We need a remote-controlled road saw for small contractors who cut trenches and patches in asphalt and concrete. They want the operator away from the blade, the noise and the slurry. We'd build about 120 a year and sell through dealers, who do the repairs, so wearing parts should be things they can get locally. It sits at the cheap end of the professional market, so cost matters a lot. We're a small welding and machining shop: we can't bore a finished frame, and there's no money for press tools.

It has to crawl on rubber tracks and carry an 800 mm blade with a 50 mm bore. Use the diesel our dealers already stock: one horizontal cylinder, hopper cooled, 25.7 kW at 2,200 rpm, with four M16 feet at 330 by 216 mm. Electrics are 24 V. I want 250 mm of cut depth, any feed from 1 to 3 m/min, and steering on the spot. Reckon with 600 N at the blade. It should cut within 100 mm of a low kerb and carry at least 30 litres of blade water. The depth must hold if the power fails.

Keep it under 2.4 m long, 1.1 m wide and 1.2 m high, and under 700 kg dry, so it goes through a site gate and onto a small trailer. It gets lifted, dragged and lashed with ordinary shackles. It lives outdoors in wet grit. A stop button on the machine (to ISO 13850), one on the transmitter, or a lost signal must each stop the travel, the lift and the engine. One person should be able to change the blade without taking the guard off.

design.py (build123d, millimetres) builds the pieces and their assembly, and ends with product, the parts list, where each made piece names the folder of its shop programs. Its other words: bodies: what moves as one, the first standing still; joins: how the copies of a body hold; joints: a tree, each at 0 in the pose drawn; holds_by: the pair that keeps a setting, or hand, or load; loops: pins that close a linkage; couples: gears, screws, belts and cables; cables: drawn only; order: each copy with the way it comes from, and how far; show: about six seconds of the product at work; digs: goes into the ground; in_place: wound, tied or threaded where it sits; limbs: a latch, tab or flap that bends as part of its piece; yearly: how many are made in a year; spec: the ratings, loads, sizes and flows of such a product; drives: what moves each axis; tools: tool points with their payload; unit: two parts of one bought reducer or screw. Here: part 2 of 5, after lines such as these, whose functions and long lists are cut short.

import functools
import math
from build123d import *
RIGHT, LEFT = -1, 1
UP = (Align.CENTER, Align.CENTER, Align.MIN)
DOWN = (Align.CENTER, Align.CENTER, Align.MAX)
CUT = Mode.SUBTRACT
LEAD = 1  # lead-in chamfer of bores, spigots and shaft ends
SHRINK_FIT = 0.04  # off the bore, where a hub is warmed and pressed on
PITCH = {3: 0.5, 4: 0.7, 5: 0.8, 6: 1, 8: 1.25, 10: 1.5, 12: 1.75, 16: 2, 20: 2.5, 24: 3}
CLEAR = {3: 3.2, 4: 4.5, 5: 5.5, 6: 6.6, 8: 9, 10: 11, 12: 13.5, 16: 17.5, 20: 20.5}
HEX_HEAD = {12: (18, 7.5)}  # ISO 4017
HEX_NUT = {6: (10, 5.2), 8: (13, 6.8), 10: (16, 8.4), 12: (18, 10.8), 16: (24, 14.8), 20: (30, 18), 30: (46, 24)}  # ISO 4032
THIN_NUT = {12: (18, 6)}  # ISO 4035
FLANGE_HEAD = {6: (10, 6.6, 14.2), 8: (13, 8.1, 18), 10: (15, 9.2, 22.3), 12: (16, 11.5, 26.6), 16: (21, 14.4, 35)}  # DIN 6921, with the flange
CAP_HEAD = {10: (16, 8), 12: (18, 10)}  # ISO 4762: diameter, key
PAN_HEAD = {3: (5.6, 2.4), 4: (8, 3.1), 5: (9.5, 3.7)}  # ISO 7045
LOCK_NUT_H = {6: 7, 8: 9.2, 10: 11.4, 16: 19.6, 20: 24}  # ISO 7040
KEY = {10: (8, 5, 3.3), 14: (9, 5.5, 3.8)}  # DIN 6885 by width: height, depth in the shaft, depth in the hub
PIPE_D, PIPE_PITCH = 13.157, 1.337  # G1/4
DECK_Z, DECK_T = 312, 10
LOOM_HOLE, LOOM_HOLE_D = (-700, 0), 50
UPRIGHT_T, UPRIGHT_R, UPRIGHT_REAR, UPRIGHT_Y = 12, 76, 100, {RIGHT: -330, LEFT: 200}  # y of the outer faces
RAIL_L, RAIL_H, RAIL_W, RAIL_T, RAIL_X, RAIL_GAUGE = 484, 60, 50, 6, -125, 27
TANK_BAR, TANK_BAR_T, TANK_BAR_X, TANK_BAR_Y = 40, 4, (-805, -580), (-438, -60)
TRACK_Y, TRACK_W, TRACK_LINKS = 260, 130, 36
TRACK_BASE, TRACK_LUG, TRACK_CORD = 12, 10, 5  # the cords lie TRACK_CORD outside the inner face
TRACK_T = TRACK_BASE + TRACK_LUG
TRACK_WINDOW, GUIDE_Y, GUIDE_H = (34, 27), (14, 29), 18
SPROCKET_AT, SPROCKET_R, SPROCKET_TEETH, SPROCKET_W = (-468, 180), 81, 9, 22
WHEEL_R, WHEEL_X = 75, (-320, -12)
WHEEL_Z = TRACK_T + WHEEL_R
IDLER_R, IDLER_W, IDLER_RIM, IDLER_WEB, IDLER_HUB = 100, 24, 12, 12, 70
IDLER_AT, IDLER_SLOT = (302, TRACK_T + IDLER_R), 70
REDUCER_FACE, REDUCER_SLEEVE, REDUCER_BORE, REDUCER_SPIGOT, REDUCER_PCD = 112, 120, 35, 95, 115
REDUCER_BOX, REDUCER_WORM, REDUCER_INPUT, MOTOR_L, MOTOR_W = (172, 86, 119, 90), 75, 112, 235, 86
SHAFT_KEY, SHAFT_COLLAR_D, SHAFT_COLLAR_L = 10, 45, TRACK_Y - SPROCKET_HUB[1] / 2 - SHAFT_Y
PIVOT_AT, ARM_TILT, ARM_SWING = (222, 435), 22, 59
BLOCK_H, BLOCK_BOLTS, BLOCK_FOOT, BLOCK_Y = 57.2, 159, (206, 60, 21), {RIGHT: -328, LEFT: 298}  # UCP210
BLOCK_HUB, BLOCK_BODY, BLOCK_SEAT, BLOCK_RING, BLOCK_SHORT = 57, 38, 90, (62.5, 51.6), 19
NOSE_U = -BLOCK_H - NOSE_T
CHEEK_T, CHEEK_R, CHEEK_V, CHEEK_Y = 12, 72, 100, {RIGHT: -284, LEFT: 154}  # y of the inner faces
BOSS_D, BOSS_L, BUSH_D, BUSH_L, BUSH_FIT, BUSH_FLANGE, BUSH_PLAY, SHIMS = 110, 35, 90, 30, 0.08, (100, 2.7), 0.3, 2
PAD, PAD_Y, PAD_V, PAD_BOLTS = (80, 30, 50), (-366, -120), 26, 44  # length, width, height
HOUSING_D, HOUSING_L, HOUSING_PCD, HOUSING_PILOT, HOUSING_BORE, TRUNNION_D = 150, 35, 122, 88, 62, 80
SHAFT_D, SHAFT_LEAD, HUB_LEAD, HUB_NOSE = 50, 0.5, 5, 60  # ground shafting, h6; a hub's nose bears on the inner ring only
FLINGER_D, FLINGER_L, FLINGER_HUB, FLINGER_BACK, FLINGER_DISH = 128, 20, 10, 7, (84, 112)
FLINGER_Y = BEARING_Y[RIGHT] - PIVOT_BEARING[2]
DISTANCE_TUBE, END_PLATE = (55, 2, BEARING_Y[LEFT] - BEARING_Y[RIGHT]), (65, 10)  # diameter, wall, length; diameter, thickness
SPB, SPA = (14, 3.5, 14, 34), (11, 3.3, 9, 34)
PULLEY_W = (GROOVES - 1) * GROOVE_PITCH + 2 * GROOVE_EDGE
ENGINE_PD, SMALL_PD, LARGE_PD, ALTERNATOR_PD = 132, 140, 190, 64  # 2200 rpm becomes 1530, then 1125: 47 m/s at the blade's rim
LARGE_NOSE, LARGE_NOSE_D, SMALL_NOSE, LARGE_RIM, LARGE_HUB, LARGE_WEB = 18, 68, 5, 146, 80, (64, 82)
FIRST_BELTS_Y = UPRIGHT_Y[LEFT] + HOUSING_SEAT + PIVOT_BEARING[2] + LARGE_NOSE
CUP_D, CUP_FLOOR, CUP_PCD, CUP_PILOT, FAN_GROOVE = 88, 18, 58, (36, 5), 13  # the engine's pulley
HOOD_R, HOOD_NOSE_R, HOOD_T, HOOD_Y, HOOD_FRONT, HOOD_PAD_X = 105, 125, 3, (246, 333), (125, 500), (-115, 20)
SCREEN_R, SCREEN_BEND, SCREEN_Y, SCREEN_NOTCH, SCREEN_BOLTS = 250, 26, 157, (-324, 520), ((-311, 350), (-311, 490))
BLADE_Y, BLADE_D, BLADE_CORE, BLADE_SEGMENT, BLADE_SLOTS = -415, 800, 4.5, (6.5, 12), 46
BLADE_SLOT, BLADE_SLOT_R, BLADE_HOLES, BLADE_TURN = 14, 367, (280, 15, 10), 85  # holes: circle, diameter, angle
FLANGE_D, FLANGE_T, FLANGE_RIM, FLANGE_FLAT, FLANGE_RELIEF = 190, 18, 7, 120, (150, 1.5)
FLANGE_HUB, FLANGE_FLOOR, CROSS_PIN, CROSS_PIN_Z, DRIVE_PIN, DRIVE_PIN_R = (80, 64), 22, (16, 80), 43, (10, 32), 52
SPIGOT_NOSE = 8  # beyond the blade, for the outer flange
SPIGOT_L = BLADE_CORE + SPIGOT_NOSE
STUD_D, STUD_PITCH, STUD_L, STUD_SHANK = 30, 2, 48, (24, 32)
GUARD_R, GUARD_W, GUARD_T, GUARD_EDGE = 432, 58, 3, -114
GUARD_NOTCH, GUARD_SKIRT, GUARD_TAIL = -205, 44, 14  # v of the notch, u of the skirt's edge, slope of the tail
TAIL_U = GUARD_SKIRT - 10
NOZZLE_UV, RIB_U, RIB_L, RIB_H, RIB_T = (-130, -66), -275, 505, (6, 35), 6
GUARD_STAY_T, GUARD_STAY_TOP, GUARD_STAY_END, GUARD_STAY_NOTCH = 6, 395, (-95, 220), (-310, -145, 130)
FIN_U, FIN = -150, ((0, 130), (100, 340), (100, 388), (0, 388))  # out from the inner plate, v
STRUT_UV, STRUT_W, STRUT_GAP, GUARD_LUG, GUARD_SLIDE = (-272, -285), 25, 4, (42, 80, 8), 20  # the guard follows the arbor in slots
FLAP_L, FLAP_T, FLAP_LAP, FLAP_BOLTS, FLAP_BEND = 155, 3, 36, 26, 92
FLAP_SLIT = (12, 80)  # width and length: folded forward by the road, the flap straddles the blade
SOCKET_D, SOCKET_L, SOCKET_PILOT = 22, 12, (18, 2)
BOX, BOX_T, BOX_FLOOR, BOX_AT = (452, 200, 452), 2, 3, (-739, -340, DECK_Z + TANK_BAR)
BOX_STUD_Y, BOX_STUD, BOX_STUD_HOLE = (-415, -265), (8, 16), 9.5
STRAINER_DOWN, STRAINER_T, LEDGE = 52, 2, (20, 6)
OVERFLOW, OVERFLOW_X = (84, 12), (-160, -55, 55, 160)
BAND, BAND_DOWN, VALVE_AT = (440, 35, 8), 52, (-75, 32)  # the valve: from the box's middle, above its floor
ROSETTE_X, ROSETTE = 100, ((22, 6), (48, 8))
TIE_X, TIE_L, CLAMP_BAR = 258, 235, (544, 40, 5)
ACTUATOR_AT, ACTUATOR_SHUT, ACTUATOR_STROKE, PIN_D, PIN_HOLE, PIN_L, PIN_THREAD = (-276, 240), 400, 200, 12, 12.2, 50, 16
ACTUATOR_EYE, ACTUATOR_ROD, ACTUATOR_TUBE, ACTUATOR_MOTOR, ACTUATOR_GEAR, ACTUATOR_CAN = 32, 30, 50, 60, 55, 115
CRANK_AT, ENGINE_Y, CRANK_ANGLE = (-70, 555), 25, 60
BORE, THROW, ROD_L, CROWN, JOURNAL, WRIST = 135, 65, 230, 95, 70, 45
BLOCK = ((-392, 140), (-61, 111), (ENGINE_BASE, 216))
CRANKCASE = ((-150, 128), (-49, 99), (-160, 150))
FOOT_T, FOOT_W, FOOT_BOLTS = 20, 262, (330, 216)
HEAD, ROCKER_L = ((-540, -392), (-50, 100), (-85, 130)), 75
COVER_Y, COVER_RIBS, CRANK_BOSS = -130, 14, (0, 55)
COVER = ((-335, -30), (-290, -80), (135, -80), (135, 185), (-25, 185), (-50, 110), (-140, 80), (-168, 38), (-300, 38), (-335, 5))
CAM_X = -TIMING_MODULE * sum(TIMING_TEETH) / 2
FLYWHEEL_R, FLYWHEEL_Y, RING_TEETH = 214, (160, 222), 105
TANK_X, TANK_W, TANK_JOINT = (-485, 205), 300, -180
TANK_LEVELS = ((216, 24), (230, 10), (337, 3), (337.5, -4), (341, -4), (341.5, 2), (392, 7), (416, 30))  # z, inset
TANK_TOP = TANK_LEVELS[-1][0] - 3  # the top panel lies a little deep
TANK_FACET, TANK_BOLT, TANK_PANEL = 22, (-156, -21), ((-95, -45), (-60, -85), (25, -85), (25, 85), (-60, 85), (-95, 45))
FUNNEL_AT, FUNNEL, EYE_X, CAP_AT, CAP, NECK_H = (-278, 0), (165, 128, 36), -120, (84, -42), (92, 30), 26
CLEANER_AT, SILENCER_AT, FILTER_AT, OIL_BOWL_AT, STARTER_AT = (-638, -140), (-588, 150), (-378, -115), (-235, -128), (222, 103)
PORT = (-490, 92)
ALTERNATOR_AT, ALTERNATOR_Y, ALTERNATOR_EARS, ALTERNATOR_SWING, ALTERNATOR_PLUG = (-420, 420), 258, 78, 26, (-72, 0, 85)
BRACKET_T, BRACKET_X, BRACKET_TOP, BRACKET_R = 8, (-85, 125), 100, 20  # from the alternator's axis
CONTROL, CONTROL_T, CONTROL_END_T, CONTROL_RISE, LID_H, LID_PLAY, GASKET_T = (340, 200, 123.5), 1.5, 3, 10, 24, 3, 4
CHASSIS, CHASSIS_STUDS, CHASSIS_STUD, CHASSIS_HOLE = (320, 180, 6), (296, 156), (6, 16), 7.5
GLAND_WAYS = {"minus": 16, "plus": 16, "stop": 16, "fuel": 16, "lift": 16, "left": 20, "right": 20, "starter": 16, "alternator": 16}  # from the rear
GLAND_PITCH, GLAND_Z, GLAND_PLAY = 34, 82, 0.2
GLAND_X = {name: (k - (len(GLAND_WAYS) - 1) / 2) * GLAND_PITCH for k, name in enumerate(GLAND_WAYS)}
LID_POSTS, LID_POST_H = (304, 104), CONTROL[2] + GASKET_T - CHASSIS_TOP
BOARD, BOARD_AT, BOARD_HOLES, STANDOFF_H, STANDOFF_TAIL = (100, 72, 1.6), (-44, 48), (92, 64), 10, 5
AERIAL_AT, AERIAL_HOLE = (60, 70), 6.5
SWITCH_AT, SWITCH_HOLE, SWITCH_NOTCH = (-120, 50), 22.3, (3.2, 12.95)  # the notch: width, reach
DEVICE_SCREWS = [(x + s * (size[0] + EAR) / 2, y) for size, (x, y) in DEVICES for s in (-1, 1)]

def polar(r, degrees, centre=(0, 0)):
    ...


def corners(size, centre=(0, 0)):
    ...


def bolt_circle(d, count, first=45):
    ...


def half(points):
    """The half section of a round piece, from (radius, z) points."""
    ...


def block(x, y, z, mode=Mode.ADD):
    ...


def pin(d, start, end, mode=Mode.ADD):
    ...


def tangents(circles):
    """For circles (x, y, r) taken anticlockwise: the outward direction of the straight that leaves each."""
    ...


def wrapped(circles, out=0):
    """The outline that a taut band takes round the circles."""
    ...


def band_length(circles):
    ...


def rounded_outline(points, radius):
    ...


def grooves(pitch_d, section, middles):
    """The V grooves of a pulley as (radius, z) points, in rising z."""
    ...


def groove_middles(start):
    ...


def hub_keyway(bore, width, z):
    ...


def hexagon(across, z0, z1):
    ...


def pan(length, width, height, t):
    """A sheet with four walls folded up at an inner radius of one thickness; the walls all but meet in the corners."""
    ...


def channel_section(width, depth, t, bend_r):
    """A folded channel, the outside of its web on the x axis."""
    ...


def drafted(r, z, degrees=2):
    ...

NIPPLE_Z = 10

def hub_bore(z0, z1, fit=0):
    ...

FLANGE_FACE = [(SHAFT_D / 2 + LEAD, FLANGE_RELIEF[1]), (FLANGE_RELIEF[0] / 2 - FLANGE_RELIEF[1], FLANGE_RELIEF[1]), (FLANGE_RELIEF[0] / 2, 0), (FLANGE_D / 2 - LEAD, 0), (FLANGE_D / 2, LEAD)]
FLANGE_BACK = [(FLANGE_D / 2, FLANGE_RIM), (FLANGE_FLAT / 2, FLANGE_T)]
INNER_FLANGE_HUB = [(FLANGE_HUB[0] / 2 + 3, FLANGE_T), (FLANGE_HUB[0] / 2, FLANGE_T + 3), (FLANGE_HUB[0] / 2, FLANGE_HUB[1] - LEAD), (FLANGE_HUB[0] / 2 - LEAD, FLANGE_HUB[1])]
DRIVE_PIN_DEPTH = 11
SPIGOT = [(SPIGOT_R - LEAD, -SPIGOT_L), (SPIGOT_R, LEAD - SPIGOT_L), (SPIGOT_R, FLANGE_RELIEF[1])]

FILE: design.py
FLANGE_SEAT = hub_bore(0, FLANGE_HUB[1], SHRINK_FIT)[:2] + [((SHAFT_D - SHRINK_FIT) / 2, FLANGE_FLOOR), (STUD_SHANK[0] / 2, FLANGE_FLOOR)]


def make_inner_flange():
    """z = 0 bears on the blade. It is shrunk on until the arbor's end meets the bore's floor, and pinned.

    It carries the blade's spigot and the stud, so that the nut's force closes within it.
    """
    with BuildPart() as flange:
        revolve(half([(STUD_SHANK[0] / 2, -SPIGOT_L)] + SPIGOT + FLANGE_FACE[2:] + FLANGE_BACK + INNER_FLANGE_HUB + FLANGE_SEAT), Axis.Z)
        pin(CROSS_PIN[0], (-FLANGE_D, 0, CROSS_PIN_Z), (FLANGE_D, 0, CROSS_PIN_Z), CUT)
        pin(DRIVE_PIN[0], (0, DRIVE_PIN_R, 0), (0, DRIVE_PIN_R, FLANGE_T), CUT)
    return flange.part


OUTER_FLANGE_BORE = [(STUD_D / 2 + 0.5, FLANGE_T), (STUD_D / 2 + 0.5, SPIGOT_NOSE + 1.5), (SHAFT_D / 2, SPIGOT_NOSE + 1.5), (SHAFT_D / 2, FLANGE_RELIEF[1] + LEAD)]


def make_outer_flange():
    with BuildPart() as flange:
        revolve(half(FLANGE_FACE + FLANGE_BACK + OUTER_FLANGE_BORE), Axis.Z)
        revolve(Pos(DRIVE_PIN_R, 0) * half([(0, 0), (DRIVE_PIN[0] / 2 + 0.25, 0), (DRIVE_PIN[0] / 2 + 0.25, DRIVE_PIN_DEPTH), (0, DRIVE_PIN_DEPTH + 3.15)]), Axis((DRIVE_PIN_R, 0, 0), (0, 0, 1)), mode=CUT)
    return flange.part


def pulley_rim(pitch_d, start):
    r = pitch_d / 2 + SPB[1]
    return [(r - LEAD, start), (r, start + LEAD), *grooves(pitch_d, SPB, groove_middles(start)), (r, start + PULLEY_W - LEAD), (r - LEAD, start + PULLEY_W)]


LARGE_L, SMALL_L = LARGE_NOSE + PULLEY_W, SMALL_NOSE + PULLEY_W
LARGE_NEAR = [(drafted(LARGE_HUB / 2, LARGE_NOSE - LARGE_WEB[0] + 4), LARGE_NOSE), (LARGE_HUB / 2, LARGE_WEB[0] - 4), (LARGE_HUB / 2 + 4, LARGE_WEB[0]),
              (drafted(LARGE_RIM / 2, LARGE_NOSE - LARGE_WEB[0] + 4) - 4, LARGE_WEB[0]), (drafted(LARGE_RIM / 2, LARGE_NOSE - LARGE_WEB[0] + 4), LARGE_WEB[0] - 4), (LARGE_RIM / 2, LARGE_NOSE)]
LARGE_FAR = [(LARGE_RIM / 2, LARGE_L), (LARGE_RIM / 2 - 1, LARGE_WEB[1] + 4), (LARGE_RIM / 2 - 5, LARGE_WEB[1]), (LARGE_HUB / 2 + 4, LARGE_WEB[1]), (LARGE_HUB / 2, LARGE_WEB[1] + 4), (LARGE_HUB / 2 - 1, LARGE_L)]
LARGE_NOSE_LINE = [(HUB_NOSE / 2, 0), (LARGE_NOSE_D / 2, 2), (LARGE_NOSE_D / 2, LARGE_NOSE)]


def make_large_pulley():
    with BuildPart() as pulley:
        revolve(half(LARGE_NOSE_LINE + LARGE_NEAR + pulley_rim(LARGE_PD, LARGE_NOSE) + LARGE_FAR + hub_bore(0, LARGE_L, SHRINK_FIT)), Axis.Z)
        hub_keyway(SHAFT_D, 14, (0, LARGE_L))
    return pulley.part


def make_small_pulley():
    """On the countershaft"""
    with BuildPart() as pulley:
        revolve(half([(LARGE_HUB / 2, 0), (LARGE_HUB / 2, SMALL_NOSE)] + pulley_rim(SMALL_PD, SMALL_NOSE) + hub_bore(0, SMALL_L)), Axis.Z)
        hub_keyway(SHAFT_D, 14, (0, SMALL_L))
    return pulley.part


CUP_START = FIRST_BELTS_Y - FLYWHEEL_Y[1]
CUP_L, CUP_R = CUP_START + PULLEY_W, ENGINE_PD / 2 + SPB[1]
CUP_BACK = [(CUP_PILOT[0] / 2 - 0.02 - LEAD, -CUP_PILOT[1]), (CUP_PILOT[0] / 2 - 0.02, LEAD - CUP_PILOT[1]), (CUP_PILOT[0] / 2 - 0.02, 0), (CUP_R - LEAD, 0), (CUP_R, LEAD)]
CUP_INSIDE = [(CUP_D / 2 + LEAD, CUP_L), (CUP_D / 2, CUP_L - LEAD), (CUP_D / 2, CUP_FLOOR + 2), (CUP_D / 2 - 2, CUP_FLOOR), (CUP_PILOT[0] / 2 - 6, CUP_FLOOR)]
FAN_PD = 2 * (CUP_R - SPA[1])


def make_engine_pulley():
    """Bolted to the flywheel, with a fifth groove for the alternator"""
    with BuildPart() as pulley:
        revolve(half(CUP_BACK + grooves(FAN_PD, SPA, [FAN_GROOVE]) + pulley_rim(ENGINE_PD, CUP_START)[2:] + CUP_INSIDE + [(CUP_INSIDE[-1][0], -CUP_PILOT[1])]), Axis.Z)
        with Locations(*bolt_circle(CUP_PCD, 4)):
            Hole(CLEAR[12] / 2)
    return pulley.part


FLINGER_OUT = [(HUB_NOSE / 2, 0), (HUB_NOSE / 2, FLINGER_BACK), (FLINGER_D / 2 - LEAD, FLINGER_BACK), (FLINGER_D / 2, FLINGER_BACK + LEAD)]
FLINGER_IN = [(FLINGER_DISH[1] / 2, FLINGER_L), (FLINGER_DISH[0] / 2, FLINGER_HUB), (SHAFT_D / 2, FLINGER_HUB)]


def make_flinger():
    with BuildPart() as flinger:
        revolve(half(FLINGER_OUT + [(FLINGER_D / 2, FLINGER_L - LEAD), (FLINGER_D / 2 - LEAD, FLINGER_L)] + FLINGER_IN + hub_bore(0, FLINGER_HUB)[2:]), Axis.Z)
    return flinger.part


def make_end_plate():
    with BuildPart() as plate:
        Cylinder(END_PLATE[0] / 2, END_PLATE[1], align=UP)
        Hole(CLEAR[12] / 2)
    return plate.part


HOOD_FOOT, HOOD_W = DECK_Z - CRANK_AT[1], HOOD_Y[1] - HOOD_Y[0]
HOOD_BOLTS = [(x + s * PAD_BOLTS / 2, DECK_Z + PAD[1] / 2) for x in HOOD_PAD_X for s in (-1, 1)]


def from_crank(at):
    return (at[0] - CRANK_AT[0], at[1] - CRANK_AT[1])


HOOD_NOSE = from_crank(PIVOT_AT)
HOOD_WAY = tangents([(*HOOD_NOSE, HOOD_NOSE_R), (0, 0, HOOD_R)])[0]
SCREEN_CORNER = from_crank((ALTERNATOR_AT[0] + BRACKET_X[0] + BRACKET_R, ALTERNATOR_AT[1] + BRACKET_TOP - BRACKET_R))
SCREEN_WAY = tangents([(0, 0, SCREEN_R), (*SCREEN_CORNER, SCREEN_BEND)])[0] % 360
SCREEN_W = ALTERNATOR_Y - SCREEN_Y
HOOD_LINE = (((0, 0), HOOD_R), HOOD_WAY, (HOOD_NOSE, HOOD_NOSE_R), 0)  # first bend, the straight's outward direction, second bend, its end
SCREEN_LINE = ((SCREEN_CORNER, SCREEN_BEND), SCREEN_WAY, ((0, 0), SCREEN_R), 90)


def rim_line(line, out, whole=True):
    """About the crankshaft: up from the deck, round a bend, straight on, and round a second bend. Gives its two ends."""
    (first, r1), way, (second, r2), end = line
    foot, tip = (first[0] - r1 - out, HOOD_FOOT), polar(r2 + out, way, second)
    Line(foot, polar(r1 + out, 180, first))
    ThreePointArc(*[polar(r1 + out, a, first) for a in (180, (180 + way) / 2, way)])
    Line(polar(r1 + out, way, first), tip)
    if not whole:
        return foot, tip
    ThreePointArc(*[polar(r2 + out, a, second) for a in (way, (way + end) / 2, end)])
    return foot, polar(r2 + out, end, second)


def rolled_rim(line, width):
    with BuildPart() as rim:
        with BuildSketch():
            with BuildLine():
                for ends in zip(rim_line(line, 0), rim_line(line, HOOD_T)):
                    Line(*ends)
            make_face()
        extrude(amount=width / 2, both=True)
    return rim.part


def make_hood_rim():
    return rolled_rim(HOOD_LINE, HOOD_W)


def make_hood_plate():
    x, z = from_crank(HOOD_FRONT)
    with BuildPart() as plate:
        with BuildSketch():
            with BuildLine():
                foot, tip = rim_line(HOOD_LINE, 2 * HOOD_T, whole=False)
                Polyline(tip, polar(-3 * HOOD_T, HOOD_WAY, tip), (x, z), (x, HOOD_FOOT), foot)
            make_face()
            fillet(vertices().filter_by(lambda p: p.X > 0.9 * x), 3)
            with Locations(*map(from_crank, HOOD_BOLTS)):
                Circle(CLEAR[12] / 2, mode=CUT)
        extrude(amount=HOOD_T)
    return plate.part


def make_screen_rim():
    return rolled_rim(SCREEN_LINE, SCREEN_W)


def make_screen_plate():
    """Its notch is open below, so that the hood lifts off over the alternator."""
    r = HOOD_R + HOOD_T
    with BuildPart() as plate:
        with BuildSketch():
            with BuildLine():
                foot, tip = rim_line(SCREEN_LINE, HOOD_T)
                Line(tip, (0, r))
                ThreePointArc((0, r), polar(r, 135), (-r, 0))
                Polyline((-r, 0), (-r, HOOD_FOOT), foot)
            make_face()
            with Locations(from_crank(SCREEN_NOTCH)):
                Rectangle(SCREEN_R, SCREEN_R, align=Align.MAX, mode=CUT)
            with Locations(*map(from_crank, SCREEN_BOLTS)):
                Circle(CLEAR[8] / 2, mode=CUT)
        extrude(amount=HOOD_T)
    return plate.part


# ---------------------------------------------------------------- guard, drawn in u and v

RIM_R = GUARD_R - GUARD_T
RIM_START, RIM_END = math.degrees(math.acos(GUARD_EDGE / RIM_R)), 270 - GUARD_TAIL
TAIL_L = (TAIL_U - polar(RIM_R, RIM_END)[0]) / math.cos(math.radians(GUARD_TAIL))
GUARD_STAY_U = NOSE_U - PAD[2] - GUARD_STAY_T
GUARD_INNER_Y = BLADE_Y + GUARD_W / 2


def along_tail(r, run):
    return polar(run, -GUARD_TAIL, polar(r, RIM_END))


def make_guard_plate():
    r = RIM_R - 0.1
    with BuildPart() as plate:
        with BuildSketch():
            with BuildLine():
                ThreePointArc(polar(r, RIM_START), polar(r, 180), polar(r, RIM_END))
                edge = polar(r, RIM_START)[0]
                Polyline(polar(r, RIM_END), along_tail(r, TAIL_L), (GUARD_SKIRT, GUARD_NOTCH), (edge, GUARD_NOTCH), polar(r, RIM_START))
            make_face()
            fillet(vertices().filter_by(lambda p: abs(p.Y - GUARD_NOTCH) < 0.01), 4)
            with Locations(NOZZLE_UV):
                Circle((SOCKET_PILOT[0] + 0.3) / 2, mode=CUT)
        extrude(amount=GUARD_T)
    return plate.part


def make_guard_rim():
    with BuildPart() as rim:
        with BuildSketch():
            with BuildLine():
                for r in (RIM_R, GUARD_R):
                    ThreePointArc(polar(r, RIM_START), polar(r, 180), polar(r, RIM_END))
                    Line(polar(r, RIM_END), along_tail(r, TAIL_L))
                Line(polar(RIM_R, RIM_START), polar(GUARD_R, RIM_START))
                Line(along_tail(RIM_R, TAIL_L), along_tail(GUARD_R, TAIL_L))
            make_face()
        extrude(amount=GUARD_W / 2, both=True)
        for s in (-1, 1):
            pin(CLEAR[6], *[(*along_tail(r, TAIL_L - FLAP_LAP / 2), s * FLAP_BOLTS / 2) for r in (RIM_R - 1, GUARD_R + 1)], CUT)
    return rim.part


def make_guard_rib():
    with BuildPart() as rib:
        with BuildSketch():
            with BuildLine():
                Polyline((-RIB_L / 2, RIB_H[0]), (-RIB_L / 2, 0), (RIB_L / 2, 0), (RIB_L / 2, RIB_H[0]))
                ThreePointArc((RIB_L / 2, RIB_H[0]), (0, RIB_H[1]), (-RIB_L / 2, RIB_H[0]))
            make_face()
        extrude(amount=RIB_T)
    return rib.part


GUARD_BOLTS = [(y, PAD_V + s * PAD_BOLTS / 2) for y in PAD_Y for s in (-1, 1)]


def make_guard_stay():
    """x is the machine's y, and y is v; it straddles the arm's right cheek."""
    foot, (near, far, top) = PAD_V - PAD[0] / 2 - GUARD_SLIDE, GUARD_STAY_NOTCH
    with BuildPart() as stay:
        with BuildSketch():
            add(rounded_outline([(GUARD_INNER_Y, foot), (near, foot), (near, top), (far, top), (far, foot), (GUARD_STAY_END[0], foot),
                                 GUARD_STAY_END, (GUARD_INNER_Y, GUARD_STAY_TOP)], 3))
            with Locations(*[(y, PAD_V) for y in PAD_Y]):
                SlotCenterToCenter(PAD_BOLTS + 2 * GUARD_SLIDE, CLEAR[12], rotation=90, mode=CUT)
        extrude(amount=GUARD_STAY_T)
    return stay.part


LUG_Y, LUG_U = CHEEK_Y[RIGHT] - CHEEK_T - GUARD_LUG[0] / 2, STRUT_UV[0] + STRUT_W / 2
STRUT_L, STRUT_HOLE = CHEEK_Y[RIGHT] - CHEEK_T - STRUT_GAP - GUARD_INNER_Y, GUARD_LUG[0] / 2 - STRUT_GAP


def make_guard_strut():
    """Holds the guard's lower half to the lug on the arm's right cheek; z = 0 is its free end"""
    with BuildPart() as strut:
        Box(STRUT_W, STRUT_W, STRUT_L, align=UP)
        pin(12, (-STRUT_W, 0, STRUT_HOLE), (STRUT_W, 0, STRUT_HOLE), CUT)  # M12
    return strut.part


def make_guard_lug():
    """x is the machine's y, and y is v"""
    with BuildPart() as lug:
        with BuildSketch():
            Rectangle(*GUARD_LUG[:2])
            fillet(vertices().group_by(Axis.X)[0], 10)
            SlotCenterToCenter(2 * GUARD_SLIDE, CLEAR[12], rotation=90, mode=CUT)
        extrude(amount=GUARD_LUG[2])
    return lug.part


def make_guard_fin():
    with BuildPart() as fin:
        with BuildSketch():
            add(rounded_outline([(0, FIN[0][1]), (RIB_H[0], FIN[0][1]), *FIN[1:]], 1.5))
        extrude(amount=RIB_T)
    return fin.part


def make_splash_flap():
    """The origin lies between its two screws."""
    with BuildPart() as flap:
        with BuildSketch():
            with Locations((FLAP_L / 2 - FLAP_LAP / 2, 0)):
                RectangleRounded(FLAP_L, GUARD_W, 2)
            with Locations((FLAP_L - FLAP_LAP / 2, 0)):
                SlotOverall(2 * FLAP_SLIT[1], FLAP_SLIT[0], mode=CUT)
            with Locations((0, -FLAP_BOLTS / 2), (0, FLAP_BOLTS / 2)):
                Circle(CLEAR[6] / 2, mode=CUT)
        extrude(amount=FLAP_T)
    return flap.part


SOCKET_LINE = [(SOCKET_PILOT[0] / 2 - 0.5, -SOCKET_PILOT[1]), (SOCKET_PILOT[0] / 2, 0.5 - SOCKET_PILOT[1]), (SOCKET_PILOT[0] / 2, 0), (SOCKET_D / 2, 0)]


def make_water_socket():
    """A weld-in socket, tapped G1/4."""
    with BuildPart() as socket:
        revolve(half([(PIPE_D / 2, -SOCKET_PILOT[1])] + SOCKET_LINE + [(SOCKET_D / 2, SOCKET_L), (PIPE_D / 2, SOCKET_L)]), Axis.Z)
    return socket.part


# ---------------------------------------------------------------- water box; the origin is the middle of the floor's top

def box_wall():
    """The long wall at -y and the short one at +x, folded from one sheet."""
    length, width, height = BOX
    with BuildPart() as wall:
        with BuildSketch():
            with Locations((-length / 2, width / 2)):
                RectangleRounded(2 * length, 2 * width, 2 * BOX_T)
                RectangleRounded(2 * (length - BOX_T), 2 * (width - BOX_T), BOX_T, mode=CUT)
            with Locations((BOX_T / 2, 0)):
                Rectangle(length - BOX_T, width, mode=Mode.INTERSECT)
        extrude(amount=height)
    return wall.part


OVERFLOW_Z = BOX[2] - BAND_DOWN + OVERFLOW[1] / 2 + 2


def make_outer_box_wall():
    with BuildPart() as wall:
        add(box_wall())
        with BuildSketch(Plane.XZ.offset(BOX[1] / 2)):
            with Locations(*[(x, OVERFLOW_Z) for x in OVERFLOW_X]):
                SlotOverall(*OVERFLOW)
        extrude(amount=-BOX_T, mode=CUT)
        pin(SOCKET_PILOT[0] + 0.3, (BOX[0] / 2 - 2 * BOX_T, *VALVE_AT), (BOX[0], *VALVE_AT), CUT)
    return wall.part


def make_inner_box_wall():
    return box_wall()


BOX_STUDS = [(x + TANK_BAR / 2 + TANK_BAR_T / 2, y) for x in TANK_BAR_X for y in BOX_STUD_Y]


def make_box_floor():
    with BuildPart() as floor:
        with BuildSketch():
            RectangleRounded(BOX[0] + 4, BOX[1] + 4, 3)
        extrude(amount=BOX_FLOOR)
    return floor.part


def make_box_band():
    with BuildPart() as band:
        Box(*BAND)
    return band.part


LEDGE_L = BOX[1] - 8 * BOX_T


def make_strainer_ledge():
    with BuildPart() as ledge:
        Box(LEDGE_L, *LEDGE)
    return ledge.part


def make_strainer():
    with BuildPart() as strainer:
        with BuildSketch():
            RectangleRounded(BOX[0] - 2 * BOX_T - 2, BOX[1] - 2 * BOX_T - 2, 4)
            with Locations((-ROSETTE_X, 0), (ROSETTE_X, 0)):
                for r, count in ROSETTE:
                    with PolarLocations(r, count):
                        Circle(5, mode=CUT)
        extrude(amount=STRAINER_T)
    return strainer.part


# ---------------------------------------------------------------- control box

CONTROL_L = CONTROL[0] - 2 * CONTROL_END_T
GLAND_HOLES = [(GLAND_X[name], GLAND_Z, d + GLAND_PLAY) for name, d in GLAND_WAYS.items()]


def make_control_box():
    """Floor and long walls. The two ends are welded on all round, and nothing pierces the floor."""
    with BuildPart() as box:
        with BuildSketch(Plane.YZ):
            channel_section(*CONTROL[1:], CONTROL_T, CONTROL_T)
        extrude(amount=CONTROL_L / 2, both=True)
        for x, z, d in GLAND_HOLES:
            pin(d, (x, 0, z), (x, -CONTROL[1], z), CUT)
    return box.part


def make_control_end():
    """Closes the box, and holds its floor off the wet deck; the origin is the middle of its foot."""
    with BuildPart() as end:
        with BuildSketch():
            Rectangle(CONTROL[1], CONTROL[2] + CONTROL_RISE, align=(Align.CENTER, Align.MIN))
        extrude(amount=CONTROL_END_T)
    return end.part


LID = tuple(size + 2 * (CONTROL_T + LID_PLAY) for size in CONTROL[:2])


LID_HOLES = [(x, -y, d) for (x, y), d in ((SWITCH_AT, SWITCH_HOLE), (AERIAL_AT, AERIAL_HOLE), *[(at, CLEAR[5]) for at in corners(LID_POSTS)])]
LID_NOTCH = (SWITCH_AT[0], -SWITCH_AT[1] - SWITCH_NOTCH[1] / 2, *SWITCH_NOTCH)


def make_control_lid():
    """Drawn upside down: z = 0 is its outside. Its walls only shed water: their open corners lie outside the gasket."""
    with BuildPart() as lid:
        add(pan(*LID, LID_H, CONTROL_T))
        for x, y, d in LID_HOLES:
            pin(d, (x, y, 0), (x, y, CONTROL_T), CUT)
        with Locations(LID_NOTCH[:2]):
            Box(*SWITCH_NOTCH, CONTROL_T, align=UP, mode=CUT)
    return lid.part


GASKET_FREE = 6  # the box's rim squeezes it to GASKET_T when the lid is down on its posts


def make_lid_gasket():
    with BuildPart() as gasket:
        with BuildSketch():
            RectangleRounded(CONTROL[0] + 3, CONTROL[1] + 3, 1)
            RectangleRounded(CONTROL[0] - 16, CONTROL[1] - 16, 4, mode=CUT)
        extrude(amount=GASKET_FREE)
    return gasket.part


def make_chassis_plate():
    with BuildPart() as plate:
        with BuildSketch():
            RectangleRounded(*CHASSIS[:2], 6)
            with Locations(*corners(CHASSIS_STUDS)):
                Circle(CHASSIS_HOLE / 2, mode=CUT)
        extrude(amount=CHASSIS[2])
        with Locations(*DEVICE_SCREWS):
            Hole(4 / 2)  # M4
        with Locations(*corners(BOARD_HOLES, BOARD_AT)):
            Hole(3 / 2)  # M3
        with Locations(*corners(LID_POSTS)):
            Hole(5 / 2)  # M5
    return plate.part


def make_relay_board():
    with BuildPart() as board:
        with BuildSketch():
            Rectangle(*BOARD[:2])
            with Locations(*corners(BOARD_HOLES)):
                Circle(CLEAR[3] / 2, mode=CUT)
        extrude(amount=BOARD[2])
    return board.part


# ---------------------------------------------------------------- bought: fasteners and bearings

def shank(d, length):
    revolve(half([(0, 0), (d / 2, 0), (d / 2, 0.6 - length), (d / 2 - 0.6, -length), (0, -length)]), Axis.Z)


@functools.cache
def make_flange_bolt(d, length):
    across, height, flange = FLANGE_HEAD[d]
    with BuildPart() as bolt:
        revolve(half([(0, 0), (flange / 2, 0), (flange / 2, 0.15 * d), (across / 2 - 0.2, 0.3 * d), (0, 0.3 * d)]), Axis.Z)
        hexagon(across, 0.1 * d, height)
        shank(d, length)
    return bolt.part


@functools.cache
def make_hex_bolt(d, length):
    with BuildPart() as bolt:
        hexagon(HEX_HEAD[d][0], 0, HEX_HEAD[d][1])
        shank(d, length)
    return bolt.part


@functools.cache
def make_cap_screw(d, length):
    with BuildPart() as screw:
        Cylinder(CAP_HEAD[d][0] / 2, d, align=UP)
        chamfer(screw.edges().group_by(Axis.Z)[-1], 0.1 * d)
        with BuildSketch(Plane.XY.offset(d)):
            RegularPolygon(CAP_HEAD[d][1] / 2, 6, major_radius=False)
        extrude(amount=-0.55 * d, mode=CUT)
        shank(d, length)
    return screw.part


@functools.cache
def make_pan_screw(d, length):
    head, height = PAN_HEAD[d]
    with BuildPart() as screw:
        Cylinder(head / 2, height, align=UP)
        fillet(screw.edges().group_by(Axis.Z)[-1], height / 2)
        with Locations((0, 0, height)), PolarLocations(0, 2, angular_range=180):
            Box(head / 2, d / 5, height, mode=CUT)
        shank(d, length)
    return screw.part


@functools.cache
def make_nut(d, thin=False):
    across, height = THIN_NUT[d] if thin else HEX_NUT[d]
    with BuildPart() as nut:
        hexagon(across, 0, height)
        revolve(half([(d / 2, 0), (across / 2 - 0.1, 0), (0.6 * across, 0.07 * across), (0.6 * across, height - 0.07 * across), (across / 2 - 0.1, height), (d / 2, height)]), Axis.Z, mode=Mode.INTERSECT)
    return nut.part


@functools.cache
def make_ring(bore, outside, height):
    with BuildPart() as ring:
        Cylinder(outside / 2, height, align=UP)
        Hole(bore / 2)
    return ring.part


def make_inner_ring(bearing):
    return make_ring(bearing[0], bearing[3], bearing[2])


@functools.cache
def make_outer_ring(bearing):
    _, outside, width, inner = bearing
    race, r = 0.8 * outside / 2 + 0.2 * inner / 2 - 1, outside / 2
    with BuildPart() as ring:  # with its balls and seals
        revolve(half([(inner / 2 + 0.05, 0.5), (race, 0.5), (race, 0), (r - 0.3, 0), (r, 0.3), (r, width - 0.3), (r - 0.3, width), (race, width), (race, width - 0.5), (inner / 2 + 0.05, width - 0.5)]), Axis.Z)
    return ring.part

@functools.cache
def make_key(width, length):
    with BuildPart() as key:
        with BuildSketch():
            SlotOverall(length, width)
        extrude(amount=KEY[width][0])
    return key.part


def make_spring_pin(d, length):
    """ISO 8752, as driven in."""
    with BuildPart() as spring_pin:
        Cylinder(d / 2, length, align=UP)
        chamfer(spring_pin.edges().filter_by(GeomType.CIRCLE), d / 10)
        Hole(0.3 * d)
        block((0, d), (-0.6, 0.6), (0, length), CUT)
    return spring_pin.part


@functools.cache
def make_weld_stud(d, length):
    with BuildPart() as stud:
        Cylinder(d / 2 + 0.5, 1, align=UP)
        chamfer(stud.edges().group_by(Axis.Z)[-1], 0.25)
        Cylinder(d / 2 - 0.33 * PITCH[d], 2, align=UP)
        pin(d, (0, 0, 2), (0, 0, length))
        chamfer(stud.edges().group_by(Axis.Z)[-1], 0.6 * PITCH[d])
    return stud.part


def make_tie_rod():
    with BuildPart() as rod:
        shank(8, TIE_L)
    return rod.part


def make_shoulder_screw():
    with BuildPart() as screw:
        revolve(half([(0, 9), (8.2, 9), (9, 8.2), (9, 0), (PIN_D / 2, 0), (PIN_D / 2, -PIN_L), (5, -PIN_L), (5, 0.6 - PIN_L - PIN_THREAD), (4.4, -PIN_L - PIN_THREAD), (0, -PIN_L - PIN_THREAD)]), Axis.Z)
        with BuildSketch(Plane.XY.offset(9)):
            RegularPolygon(3, 6, major_radius=False)
        extrude(amount=-5, mode=CUT)
    return screw.part


@functools.cache
def make_lock_nut(d):
    (across, height), top = HEX_NUT[d], LOCK_NUT_H[d]
    with BuildPart() as nut:
        add(make_nut(d))
        revolve(half([(d / 2, height), (0.47 * across, height), (0.47 * across, top - 0.07 * across), (0.4 * across, top), (d / 2, top)]), Axis.Z)
    return nut.part


def make_grease_nipple():
    with BuildPart() as nipple:
        revolve(half([(0, -5.5), (2.4, -5.5), (3, -4.9), (3, 3), (2.45, 4.4), (2.45, 5.8), (3.25, 6.8), (3.25, 7.9), (1.6, 10.5), (0, 10.5)]), Axis.Z)
        hexagon(7, 0, 3)
    return nipple.part


def make_pivot_bush():
    with BuildPart() as bush:
        revolve(half([(TRUNNION_D / 2 + 0.5, -BUSH_FLANGE[1]), (BUSH_FLANGE[0] / 2, -BUSH_FLANGE[1]), (BUSH_FLANGE[0] / 2, 0), (BUSH_D / 2, 0), (BUSH_D / 2, BUSH_L - LEAD),
                      (BUSH_D / 2 - LEAD, BUSH_L), (TRUNNION_D / 2, BUSH_L), (TRUNNION_D / 2, 0.5 - BUSH_FLANGE[1])]), Axis.Z)
        pin(4, (0, 0, NIPPLE_Z), (BUSH_D, 0, NIPPLE_Z), CUT)  # grease way
    return bush.part


def make_v_ring():
    """Stretched on the flinger; its lip runs on the housing."""
    seat, lip = FLINGER_D / 2 - 1, FLINGER_Y - UPRIGHT_Y[RIGHT] + HOUSING_L
    with BuildPart() as ring:
        revolve(half([(seat, FLINGER_BACK + 1), (HOUSING_D / 2 - 3, lip), (HOUSING_D / 2 - 2, lip + 1), (seat + 4, FLINGER_BACK + 4), (HOUSING_D / 2, FLINGER_BACK + 6),
                      (HOUSING_D / 2, FLINGER_L - 2), (HOUSING_D / 2 - 2, FLINGER_L), (seat, FLINGER_L)]), Axis.Z)
    return ring.part


def make_pillow_block():
    """UCP210 with its outer ring; the foot lies on z = 0 and the shaft along y."""
    length, width, height = BLOCK_FOOT
    with BuildPart() as housing:
        with BuildSketch():
            RectangleRounded(length, width, 18)
        extrude(amount=height)
        fillet(housing.edges().group_by(Axis.Z)[-1], 2)
        with BuildSketch(Plane.XZ):
            add(wrapped([(-BLOCK_HUB - 2, height / 2, 0), (BLOCK_HUB + 2, height / 2, 0), (0, BLOCK_H, BLOCK_HUB)]))
            with Locations((0, BLOCK_H)):
                Circle(BLOCK_HUB)
        extrude(amount=BLOCK_BODY / 2, both=True)
        for s in (-1, 1):
            pin(BLOCK_SEAT - 8, (0, s * 12, BLOCK_H), (0, s * width, BLOCK_H), CUT)
        pin(BLOCK_RING[0] + 0.1, (0, -width, BLOCK_H), (0, width, BLOCK_H), CUT)
        with Locations(Pos(0, 0, BLOCK_H) * Rot(0, 40, 0)):  # grease nipple
            pin(7, (0, 0, BLOCK_HUB - 2), (0, 0, BLOCK_HUB + 3))
            pin(4.4, (0, 0, BLOCK_HUB), (0, 0, BLOCK_HUB + 9))
        with BuildSketch():
            with Locations((-BLOCK_BOLTS / 2, 0), (BLOCK_BOLTS / 2, 0)):
                SlotOverall(25, 20)
        extrude(amount=height, mode=CUT)
    return housing.part


GRUB = (10, 10)
GRUB_SEATS = [Pos(0, BLOCK_SHORT - BLOCK_RING[1] + 8, BLOCK_H) * Rot(0, turn, 0) * Pos(0, 0, SHAFT_D / 2 + GRUB[1]) for turn in (-60, 60)]


def make_pillow_block_ring():
    """The inner ring, tapped for two grub screws at its long end."""
    d, length = BLOCK_RING
    with BuildPart() as ring:
        pin(d, (0, BLOCK_SHORT, BLOCK_H), (0, BLOCK_SHORT - length, BLOCK_H))
        chamfer(ring.edges().filter_by(GeomType.CIRCLE), 0.6)
        pin(SHAFT_D, (0, length, BLOCK_H), (0, -length, BLOCK_H), CUT)
        with Locations(*GRUB_SEATS):
            Cylinder(GRUB[0] / 2, GRUB[1] + 2, align=DOWN, mode=CUT)
    return ring.part


def make_grub_screw(d, length):
    with BuildPart() as screw:
        shank(d, length)
        with BuildSketch():
            RegularPolygon(d / 4, 6, major_radius=False)
        extrude(amount=-0.4 * d, mode=CUT)
    return screw.part


# ---------------------------------------------------------------- bought: track, belts and blade

TRACK_WHEELS = [(*SPROCKET_AT, SPROCKET_R), (WHEEL_X[0], WHEEL_Z, WHEEL_R), (*IDLER_AT, IDLER_R)]
TRACK_CORDS = [(x, z, r + TRACK_CORD) for x, z, r in TRACK_WHEELS]
TRACK_PITCH = band_length(TRACK_CORDS) / TRACK_LINKS
SPROCKET_TURN = tangents(TRACK_WHEELS)[-1] % 360  # a tooth stands where the track runs on


def track_station(run):
    """The place on the track's inner face at a distance along its cords, with x pointing outward."""
    ways = tangents(TRACK_CORDS)
    for k, (a, b) in enumerate(zip(TRACK_CORDS, TRACK_CORDS[1:] + TRACK_CORDS[:1])):
        arc, straight = math.radians((ways[k] - ways[k - 1]) % 360) * a[2], math.dist(polar(a[2], ways[k], a), polar(b[2], ways[k], b))
        if run <= arc + straight:
            way = ways[k - 1] + math.degrees(min(run, arc) / a[2])
            return Location(polar(max(run - arc, 0), way + 90, polar(a[2] - TRACK_CORD, way, a)), way)
        run -= arc + straight


def make_track():
    windows = [track_station(k * TRACK_PITCH) for k in range(TRACK_LINKS)]
    cores = [track_station((k + 0.5) * TRACK_PITCH) for k in range(TRACK_LINKS)]
    with BuildPart() as track:
        with BuildSketch():
            add(wrapped(TRACK_WHEELS, TRACK_BASE))
            add(wrapped(TRACK_WHEELS), mode=CUT)
        extrude(amount=TRACK_W / 2, both=True)
        for s in (-1, 1):
            with BuildSketch(Plane.XY.offset(s * 6)):  # tread lugs, in two rows
                with Locations(*cores):
                    Polygon((TRACK_BASE - 3, -15), (TRACK_T, -9), (TRACK_T, 9), (TRACK_BASE - 3, 15), align=None)
                add(wrapped(TRACK_WHEELS, TRACK_T), mode=Mode.INTERSECT)
            extrude(amount=s * (TRACK_W / 2 - 6))
            with BuildSketch(Plane.XY.offset(s * GUIDE_Y[0])):  # guide lugs of the steel cores
                with Locations(*cores):
                    Polygon((2, 11), (-GUIDE_H, 5), (-GUIDE_H, -5), (2, -11), align=None)
            extrude(amount=s * (GUIDE_Y[1] - GUIDE_Y[0]))
        with Locations(*windows):
            Box(2 * TRACK_BASE + 6, *TRACK_WINDOW, mode=CUT)
    return track.part


def belt_circles(first, second, centres):
    return [(0, 0, first / 2), (centres, 0, second / 2)]


def make_belt(first, second, centres, section, height):
    """Round a pulley at the origin and one at x = centres, as it lies in their grooves."""
    width, over, _, angle = section
    lean, circles = math.tan(math.radians(angle / 2)), belt_circles(first, second, centres)
    way = tangents(circles)[0]
    start = Plane(origin=polar(first / 2, way), x_dir=polar(1, way), z_dir=polar(1, way + 90))
    with BuildPart() as belt:
        with BuildSketch(start):
            Polygon((over, -width / 2 - over * lean), (over, width / 2 + over * lean), (over - height, width / 2 - (height - over) * lean),
                    (over - height, (height - over) * lean - width / 2), align=None)
        sweep(path=wrapped(circles).faces()[0].outer_wire())
    return belt.part


def make_blade():
    width, height = BLADE_SEGMENT
    with BuildPart() as blade:
        Cylinder(BLADE_D / 2, width)
        Hole(BLADE_D / 2 - height)
        Cylinder(BLADE_D / 2 - height, BLADE_CORE)
        with BuildSketch():
            Circle(SHAFT_D / 2)
            with PolarLocations(BLADE_SLOT_R + 25, BLADE_SLOTS, BLADE_TURN):
                SlotCenterToCenter(50, BLADE_SLOT)
            with PolarLocations(BLADE_HOLES[0] / 2, 4, BLADE_HOLES[2]):
                Circle(BLADE_HOLES[1] / 2)
            with Locations((0, DRIVE_PIN_R)):
                Circle(DRIVE_PIN[0] / 2 + 0.25)
        extrude(amount=width, both=True, mode=CUT)
    return blade.part


# ---------------------------------------------------------------- bought: gear motor (z is the output's axis, x the motor's) and actuator

WORM_D, WORM_WHEEL_D, SLEEVE_D = 32, 117, 50


def make_reducer_housing():
    length, below, above, width = REDUCER_BOX
    with BuildPart() as housing:
        with BuildSketch():
            with Locations((0, (above - below) / 2)):
                RectangleRounded(length, above + below, 10)
        extrude(amount=width / 2, both=True)
        Cylinder(REDUCER_PCD / 2 + 10, REDUCER_FACE)
        Cylinder(REDUCER_SPIGOT / 2, REDUCER_SLEEVE - 1)
        pin(76, (0, REDUCER_WORM, 0), (REDUCER_INPUT, REDUCER_WORM, 0))
        Cylinder(WORM_WHEEL_D / 2 + 5, 50, mode=CUT)
        pin(WORM_D + 8, (-45, REDUCER_WORM, 0), (45, REDUCER_WORM, 0), CUT)
        pin(20.1, (-length / 2 + 6, REDUCER_WORM, 0), (REDUCER_INPUT, REDUCER_WORM, 0), CUT)
        Hole((SLEEVE_D + 0.1) / 2)
        for x, y in bolt_circle(REDUCER_PCD, 4):
            for s in (-1, 1):
                pin(8, (x, y, s * REDUCER_FACE / 2), (x, y, s * (REDUCER_FACE / 2 - 16)), CUT)
    return housing.part


def make_worm_wheel():
    with BuildPart() as wheel:
        Cylinder(SLEEVE_D / 2, REDUCER_SLEEVE)
        Cylinder(SLEEVE_D / 2 + 8, 49.8)
        Cylinder(WORM_WHEEL_D / 2, 24)
        Hole(REDUCER_BORE / 2)
        hub_keyway(REDUCER_BORE, SHAFT_KEY, (-REDUCER_SLEEVE, REDUCER_SLEEVE))
    return wheel.part


def make_worm():
    with BuildPart() as worm:
        pin(20, (-REDUCER_BOX[0] / 2 + 6.1, REDUCER_WORM, 0), (REDUCER_INPUT + 30, REDUCER_WORM, 0))
        pin(WORM_D, (-44.9, REDUCER_WORM, 0), (44.9, REDUCER_WORM, 0))
        pin(12.2, (REDUCER_INPUT, REDUCER_WORM, 0), (REDUCER_INPUT + 30, REDUCER_WORM, 0), CUT)  # the planet carrier's bore
    return worm.part


MOTOR_X = (REDUCER_INPUT, REDUCER_INPUT + 60, REDUCER_INPUT + 185, REDUCER_INPUT + MOTOR_L)  # planetary stage, stator, brake and Hall cover
MOTOR_PLUG = (SPROCKET_AT[0] - LOOM_HOLE[0] - 8, REDUCER_WORM - 58, 0)


def make_track_motor():
    with BuildPart() as motor:
        pin(MOTOR_W - 6, (MOTOR_X[0], REDUCER_WORM, 0), (MOTOR_X[3], REDUCER_WORM, 0))
        with BuildSketch(Plane.YZ.offset(MOTOR_X[1])):
            with Locations((REDUCER_WORM, 0)):
                RectangleRounded(MOTOR_W, MOTOR_W, 10)
        extrude(amount=MOTOR_X[2] - MOTOR_X[1])
        pin(20.1, (MOTOR_X[0], REDUCER_WORM, 0), (MOTOR_X[3] - 10, REDUCER_WORM, 0), CUT)
        pin(46, (MOTOR_X[1] + 15, REDUCER_WORM, 0), (MOTOR_X[2] - 15, REDUCER_WORM, 0), CUT)
        pin(26, (MOTOR_PLUG[0], REDUCER_WORM - 30, 0), MOTOR_PLUG)  # keyed plug
    return motor.part


def make_motor_rotor():
    with BuildPart() as rotor:
        pin(20, (REDUCER_INPUT + 31, REDUCER_WORM, 0), (MOTOR_X[3] - 10.1, REDUCER_WORM, 0))
        pin(12, (REDUCER_INPUT + 1, REDUCER_WORM, 0), (REDUCER_INPUT + 31, REDUCER_WORM, 0))  # the sun pinion
        pin(45, (MOTOR_X[1] + 15.1, REDUCER_WORM, 0), (MOTOR_X[2] - 15.1, REDUCER_WORM, 0))
    return rotor.part


GEAR_LOW = ACTUATOR_EYE / 2 + 4


def make_actuator_housing():
    """The rear pin lies along y through the origin; the rod points to +z and the motor lies at -x."""
    top = ACTUATOR_SHUT - 25
    with BuildPart() as housing:
        with BuildSketch(Plane.XY.offset(GEAR_LOW)):
            with Locations((-ACTUATOR_MOTOR / 2, 0)):
                SlotCenterToCenter(ACTUATOR_MOTOR, ACTUATOR_MOTOR + 6)
        extrude(amount=ACTUATOR_GEAR)
        fillet(housing.edges().group_by(Axis.Z)[0] + housing.edges().group_by(Axis.Z)[-1], 2.5)
        Box(ACTUATOR_EYE, ACTUATOR_EYE, GEAR_LOW + 2, align=UP)
        pin(ACTUATOR_EYE, (0, -ACTUATOR_EYE / 2, 0), (0, ACTUATOR_EYE / 2, 0))
        pin(PIN_HOLE, (0, -ACTUATOR_EYE, 0), (0, ACTUATOR_EYE, 0), CUT)
        pin(ACTUATOR_TUBE, (0, 0, GEAR_LOW + ACTUATOR_GEAR), (0, 0, top))
        pin(ACTUATOR_TUBE + 3, (0, 0, top - 14), (0, 0, top))  # end cap with the wiper
        pin(10, (-54, 0, GEAR_LOW - 11), (-54, 0, GEAR_LOW + 1))  # cable gland
        pin(ACTUATOR_ROD + 0.3, (0, 0, GEAR_LOW + ACTUATOR_GEAR - 2), (0, 0, top), CUT)
    return housing.part


def make_actuator_motor():
    with BuildPart() as motor:
        with Locations((-ACTUATOR_MOTOR, 0, GEAR_LOW + ACTUATOR_GEAR)):
            Cylinder(ACTUATOR_MOTOR / 2 - 2, ACTUATOR_CAN, align=UP)
        fillet(motor.edges().group_by(Axis.Z)[-1], 3)
    return motor.part


def make_actuator_rod():
    with BuildPart() as rod:
        pin(ACTUATOR_ROD, (0, 0, GEAR_LOW + ACTUATOR_GEAR), (0, 0, ACTUATOR_SHUT + ACTUATOR_ROD / 2))
        chamfer(rod.edges().group_by(Axis.Z)[-1], 2)
        pin(PIN_HOLE, (0, -ACTUATOR_ROD, ACTUATOR_SHUT), (0, ACTUATOR_ROD, ACTUATOR_SHUT), CUT)
    return rod.part


# ---------------------------------------------------------------- bought: diesel engine

LINER_D, MAIN_BOSS_Y = BORE + 15, 150
FOOT_X = RAIL_X - CRANK_AT[0]
VALVE_Y = (ENGINE_Y - 30, ENGINE_Y + 30)


def make_engine_block():
    (rear, front), (near, far), (base, top) = BLOCK
    with BuildPart() as casting:
        block(*BLOCK)
        fillet(casting.edges().filter_by(Axis.Z), 10)
        block((FOOT_X - RAIL_L / 2, front), (ENGINE_Y - FOOT_W / 2, ENGINE_Y + FOOT_W / 2), (base, base + FOOT_T))
        pin(150, (0, far, 0), (0, MAIN_BOSS_Y, 0))
        block(*CRANKCASE, CUT)
        block((rear + 15, CRANKCASE[0][0] - 12), CRANKCASE[1], (LINER_D / 2, top), CUT)  # water jacket, open to the hopper
        block((rear + 40, CRANKCASE[0][0]), CRANKCASE[1], (CRANKCASE[2][0], -LINER_D / 2 - 15), CUT)  # sump
        pin(LINER_D, (rear, ENGINE_Y, 0), (CRANKCASE[0][0], ENGINE_Y, 0), CUT)
        pin(JOURNAL + 0.1, (0, near, 0), (0, MAIN_BOSS_Y, 0), CUT)
        pin(30.1, (CAM_X, near, 0), (CAM_X, CRANKCASE[1][0], 0), CUT)
        for x, y in corners(FOOT_BOLTS, (FOOT_X, ENGINE_Y)):
            pin(CLEAR[16], (x, y, base), (x, y, base + FOOT_T), CUT)
    return casting.part


def make_cylinder_liner():
    with BuildPart() as liner:
        pin(LINER_D, (BLOCK[0][0], ENGINE_Y, 0), (CRANKCASE[0][0], ENGINE_Y, 0))
        pin(BORE, (BLOCK[0][0], ENGINE_Y, 0), (CRANKCASE[0][0], ENGINE_Y, 0), CUT)
    return liner.part


def make_cylinder_head():
    """With its rocker cover, injector and four stud nuts."""
    (rear, front), (near, far), (bottom, top) = HEAD
    with BuildPart() as head:
        block(*HEAD)
        fillet(head.edges().filter_by(Axis.X), 22)
        with BuildSketch(Plane.YZ.offset(rear)):
            with Locations((ENGINE_Y, 0)):
                RectangleRounded(96, 140, 20)
        extrude(amount=-ROCKER_L, taper=5)
        for y, z in corners((122, 122), (ENGINE_Y, 0)):
            with Locations(Location((rear, y, z), (0, -90, 0))):
                Cylinder(11, 18, align=UP)
        pin(26, (rear + 60, ENGINE_Y, top - 10), (rear + 25, ENGINE_Y, top + 55))
        block((rear - ROCKER_L + 8, rear), (ENGINE_Y - 38, ENGINE_Y + 38), (-55, 55), CUT)
        for y, out in zip(VALVE_Y, (near, far)):
            pin(50, (front - 5, y, 0), (front, y, 0), CUT)
            pin(10, (rear, y, 0), (front, y, 0), CUT)
            pin(44, (PORT[0], y, PORT[1]), (PORT[0], out, PORT[1]), CUT)
            pin(44, (PORT[0], y, PORT[1]), (front - 30, y, 10), CUT)
            pin(44, (front - 50, y, 0), (front - 5, y, 0), CUT)
    return head.part


def make_engine_valve():
    with BuildPart() as valve:
        revolve(half([(0, 0), (25, 0), (25, 5), (20, 5), (5, 16), (5, 195), (0, 195)]), Axis.Z)
    return valve.part


def make_gear_cover():
    near = BLOCK[1][0]
    with BuildPart() as cover:
        with BuildSketch(Plane.XZ.offset(-near)):
            add(rounded_outline(COVER, 14))
        extrude(amount=near - COVER_Y)
        chamfer(cover.faces().sort_by(Axis.Y)[0].edges(), 5)
        with BuildSketch(Plane.XZ.offset(-near)):
            add(rounded_outline(COVER, 14))
            offset(amount=-7)
        extrude(amount=near - COVER_Y - 7, mode=CUT)
        with BuildSketch(Plane.XZ.offset(-COVER_Y)):  # ribs
            add(rounded_outline(COVER, 14))
            offset(amount=-8)
            with Locations((0, CRANK_BOSS[1])), GridLocations(0, COVER_RIBS, 1, 20):
                Rectangle(800, COVER_RIBS - 5, mode=CUT)
        extrude(amount=2.5)
        for y in (near - 15, near - 32, near - 49):
            block((COVER[2][0], COVER[2][0] + 3), (y - 3, y + 3), (COVER[2][1] + 20, COVER[3][1] - 20))
        with Locations(Location((CRANK_BOSS[0], COVER_Y, CRANK_BOSS[1]), (90, 0, 0))):  # boss of the starting shaft
            Cone(42, 35, 12, align=UP)
            with Locations((0, 0, 4)):
                Cylinder(25, 10, align=UP, mode=CUT)
            Cylinder(13, 14, align=UP)
        for x, z in ((120, 20), (120, 168), (-15, 168), (120, -65), (-100, -65), (-280, -62), (-310, 0)):  # bolt heads
            pin(15, (x, COVER_Y, z), (x, COVER_Y - 7, z))
    return cover.part


def make_injection_pump():
    """With the fuel solenoid at its end, which must be fed to let the engine run."""
    with BuildPart() as pump:
        pin(36, (COVER[0][0], -98, -12), (COVER[0][0] - 30, -98, -12))
        pin(30, (COVER[0][0] - 30, -98, -12), (COVER[0][0] - 75, -98, -12))
    return pump.part


def tank_body(inset, levels=TANK_LEVELS):
    with BuildPart() as body:
        for z, step in levels:
            with BuildSketch(Plane.XY.offset(z)):
                with Locations((sum(TANK_X) / 2, 0)):
                    Rectangle(TANK_X[1] - TANK_X[0] - 2 * (step + inset), TANK_W - 2 * (step + inset))
                chamfer(vertices(), TANK_FACET - step / 4 - inset / 2)
                fillet(vertices(), 12 - inset)
        loft(ruled=True)
    return body.part


@functools.cache
def tank_shell():
    """Fuel in front and water behind, with a bulkhead between them."""
    low, high = TANK_LEVELS[0][0], TANK_LEVELS[-1][0]
    with BuildPart() as shell:
        add(tank_body(0))
        with BuildSketch(Plane.XY.offset(TANK_TOP)):
            with Locations((sum(TANK_X) / 2, 0)):
                RectangleRounded(TANK_X[1] - TANK_X[0] - 96, TANK_W - 96, 14)
        extrude(amount=10, mode=CUT)
        with BuildPart(mode=CUT):
            add(tank_body(2, [(low + 2, 24), TANK_LEVELS[1], TANK_LEVELS[2], TANK_LEVELS[-2], (TANK_TOP - 2, 28)]))
            block((TANK_JOINT + 1, TANK_JOINT + 3), (-TANK_W, TANK_W), (low, high), CUT)
    return shell.part


def hopper_top(end, mode):
    block((TANK_X[0] - 10, end), (-TANK_W, TANK_W), (TANK_LEVELS[5][0], TANK_TOP + 10), mode)


def make_fuel_tank():
    """With the pan that runs on under the hopper, and the stiffening panel pressed in its top."""
    with BuildPart() as tank:
        add(tank_shell())
        hopper_top(TANK_JOINT + 1, CUT)
        block((BLOCK[0][0] + 15, TANK_JOINT - 20), CRANKCASE[1], (BLOCK[2][1], BLOCK[2][1] + 3), CUT)
        extrude(Pos(0, 0, TANK_TOP) * rounded_outline(TANK_PANEL, 10), amount=3, dir=(0, 0, 1), taper=40)
        with Locations((*TANK_BOLT, TANK_TOP)):
            Cylinder(14, 2, align=UP)
            Cylinder(8, 9, align=UP)
        pin(62, (*CAP_AT, TANK_TOP), (*CAP_AT, TANK_TOP + NECK_H))
        pin(56, (*CAP_AT, TANK_TOP - 4), (*CAP_AT, TANK_TOP + NECK_H), CUT)
    return tank.part


def make_water_hopper():
    with BuildPart() as hopper:
        add(tank_shell())
        hopper_top(TANK_JOINT - 1, Mode.INTERSECT)
        with Locations((*FUNNEL_AT, TANK_TOP)):
            Box(FUNNEL[0] - 50, FUNNEL[1] - 50, 10, mode=CUT)
    return hopper.part


def make_hopper_funnel():
    """With the float's red pointer."""
    length, width, height = FUNNEL
    with BuildPart() as funnel:
        with BuildSketch():
            RectangleRounded(length + 14, width + 14, 16)
        extrude(amount=8)
        with BuildSketch(Plane.XY.offset(height)):
            RectangleRounded(length, width, 16)
        extrude(amount=8 - height, taper=8)
        with BuildSketch(Plane.XY.offset(height)):
            RectangleRounded(length - 10, width - 10, 12)
        extrude(amount=4 - height, taper=14, mode=CUT)
        with GridLocations(20, 20, 5, 2):
            Hole(5)
        with GridLocations(length - 4, width - 4, 2, 2):  # screw heads
            Cylinder(4.5, 12, align=UP)
        pin(8, (0, width / 2 - 26, 2), (-8, width / 2 - 22, 52))
        pin(15, (-6, width / 2 - 23, 42), (-9, width / 2 - 21.5, 62))
    return funnel.part


def make_fuel_cap():
    d, height = CAP
    with BuildPart() as cap:
        Cylinder(d / 2, height, align=UP)
        fillet(cap.edges().group_by(Axis.Z)[-1], 4)
        with PolarLocations(d / 2 + 22, 8):  # shallow grips
            Cylinder(24, height - 8, align=UP, mode=CUT)
        with Locations((0, 0, height)):
            Cylinder(d / 2 - 8, 1.5, align=DOWN, mode=CUT)
        Cylinder(31, 6, align=UP, mode=CUT)
    return cap.part


def make_lifting_eye():
    with BuildPart() as eye:
        Cone(16, 10, 16, align=UP)
        with Locations(Location((0, 0, 36), (90, 0, 0))):
            Torus(23, 5)
    return eye.part


def duct(points, d, wall, radius):
    with BuildPart() as pipe:
        with BuildLine() as path:
            FilletPolyline(*points, radius=radius)
        for r, mode in ((d / 2, Mode.ADD), (d / 2 - wall, CUT)):
            with BuildSketch(Plane(origin=points[0], z_dir=Vector(points[1]) - Vector(points[0]))):
                Circle(r)
            sweep(path=path.line, mode=mode)
    return pipe.part


CLEANER_Z, SILENCER_Z = 212, 235


def make_intake_elbow():
    x, z = PORT
    with BuildPart() as elbow:
        add(duct([(x, HEAD[1][0], z), (x, HEAD[1][0] - 40, z), (*CLEANER_AT, z - 20), (*CLEANER_AT, CLEANER_Z)], 60, 6, 37))
        with BuildSketch(Plane.XZ.offset(-HEAD[1][0])):
            with Locations((x, z)):
                SlotOverall(96, 66)
                Circle(26, mode=CUT)
        extrude(amount=10)
    return elbow.part


def make_air_cleaner():
    with BuildPart() as cleaner:
        revolve(half([(24, 0), (62, 0), (84, 12), (90, 48), (106, 52), (108, 126), (115, 130), (115, 142), (98, 146), (88, 146), (88, 143), (104, 132),
                      (103, 55), (87, 51), (81, 14), (60, 3), (27, 3), (27, 110), (24, 110)]), Axis.Z)
    return cleaner.part


CLEANER_H = 146
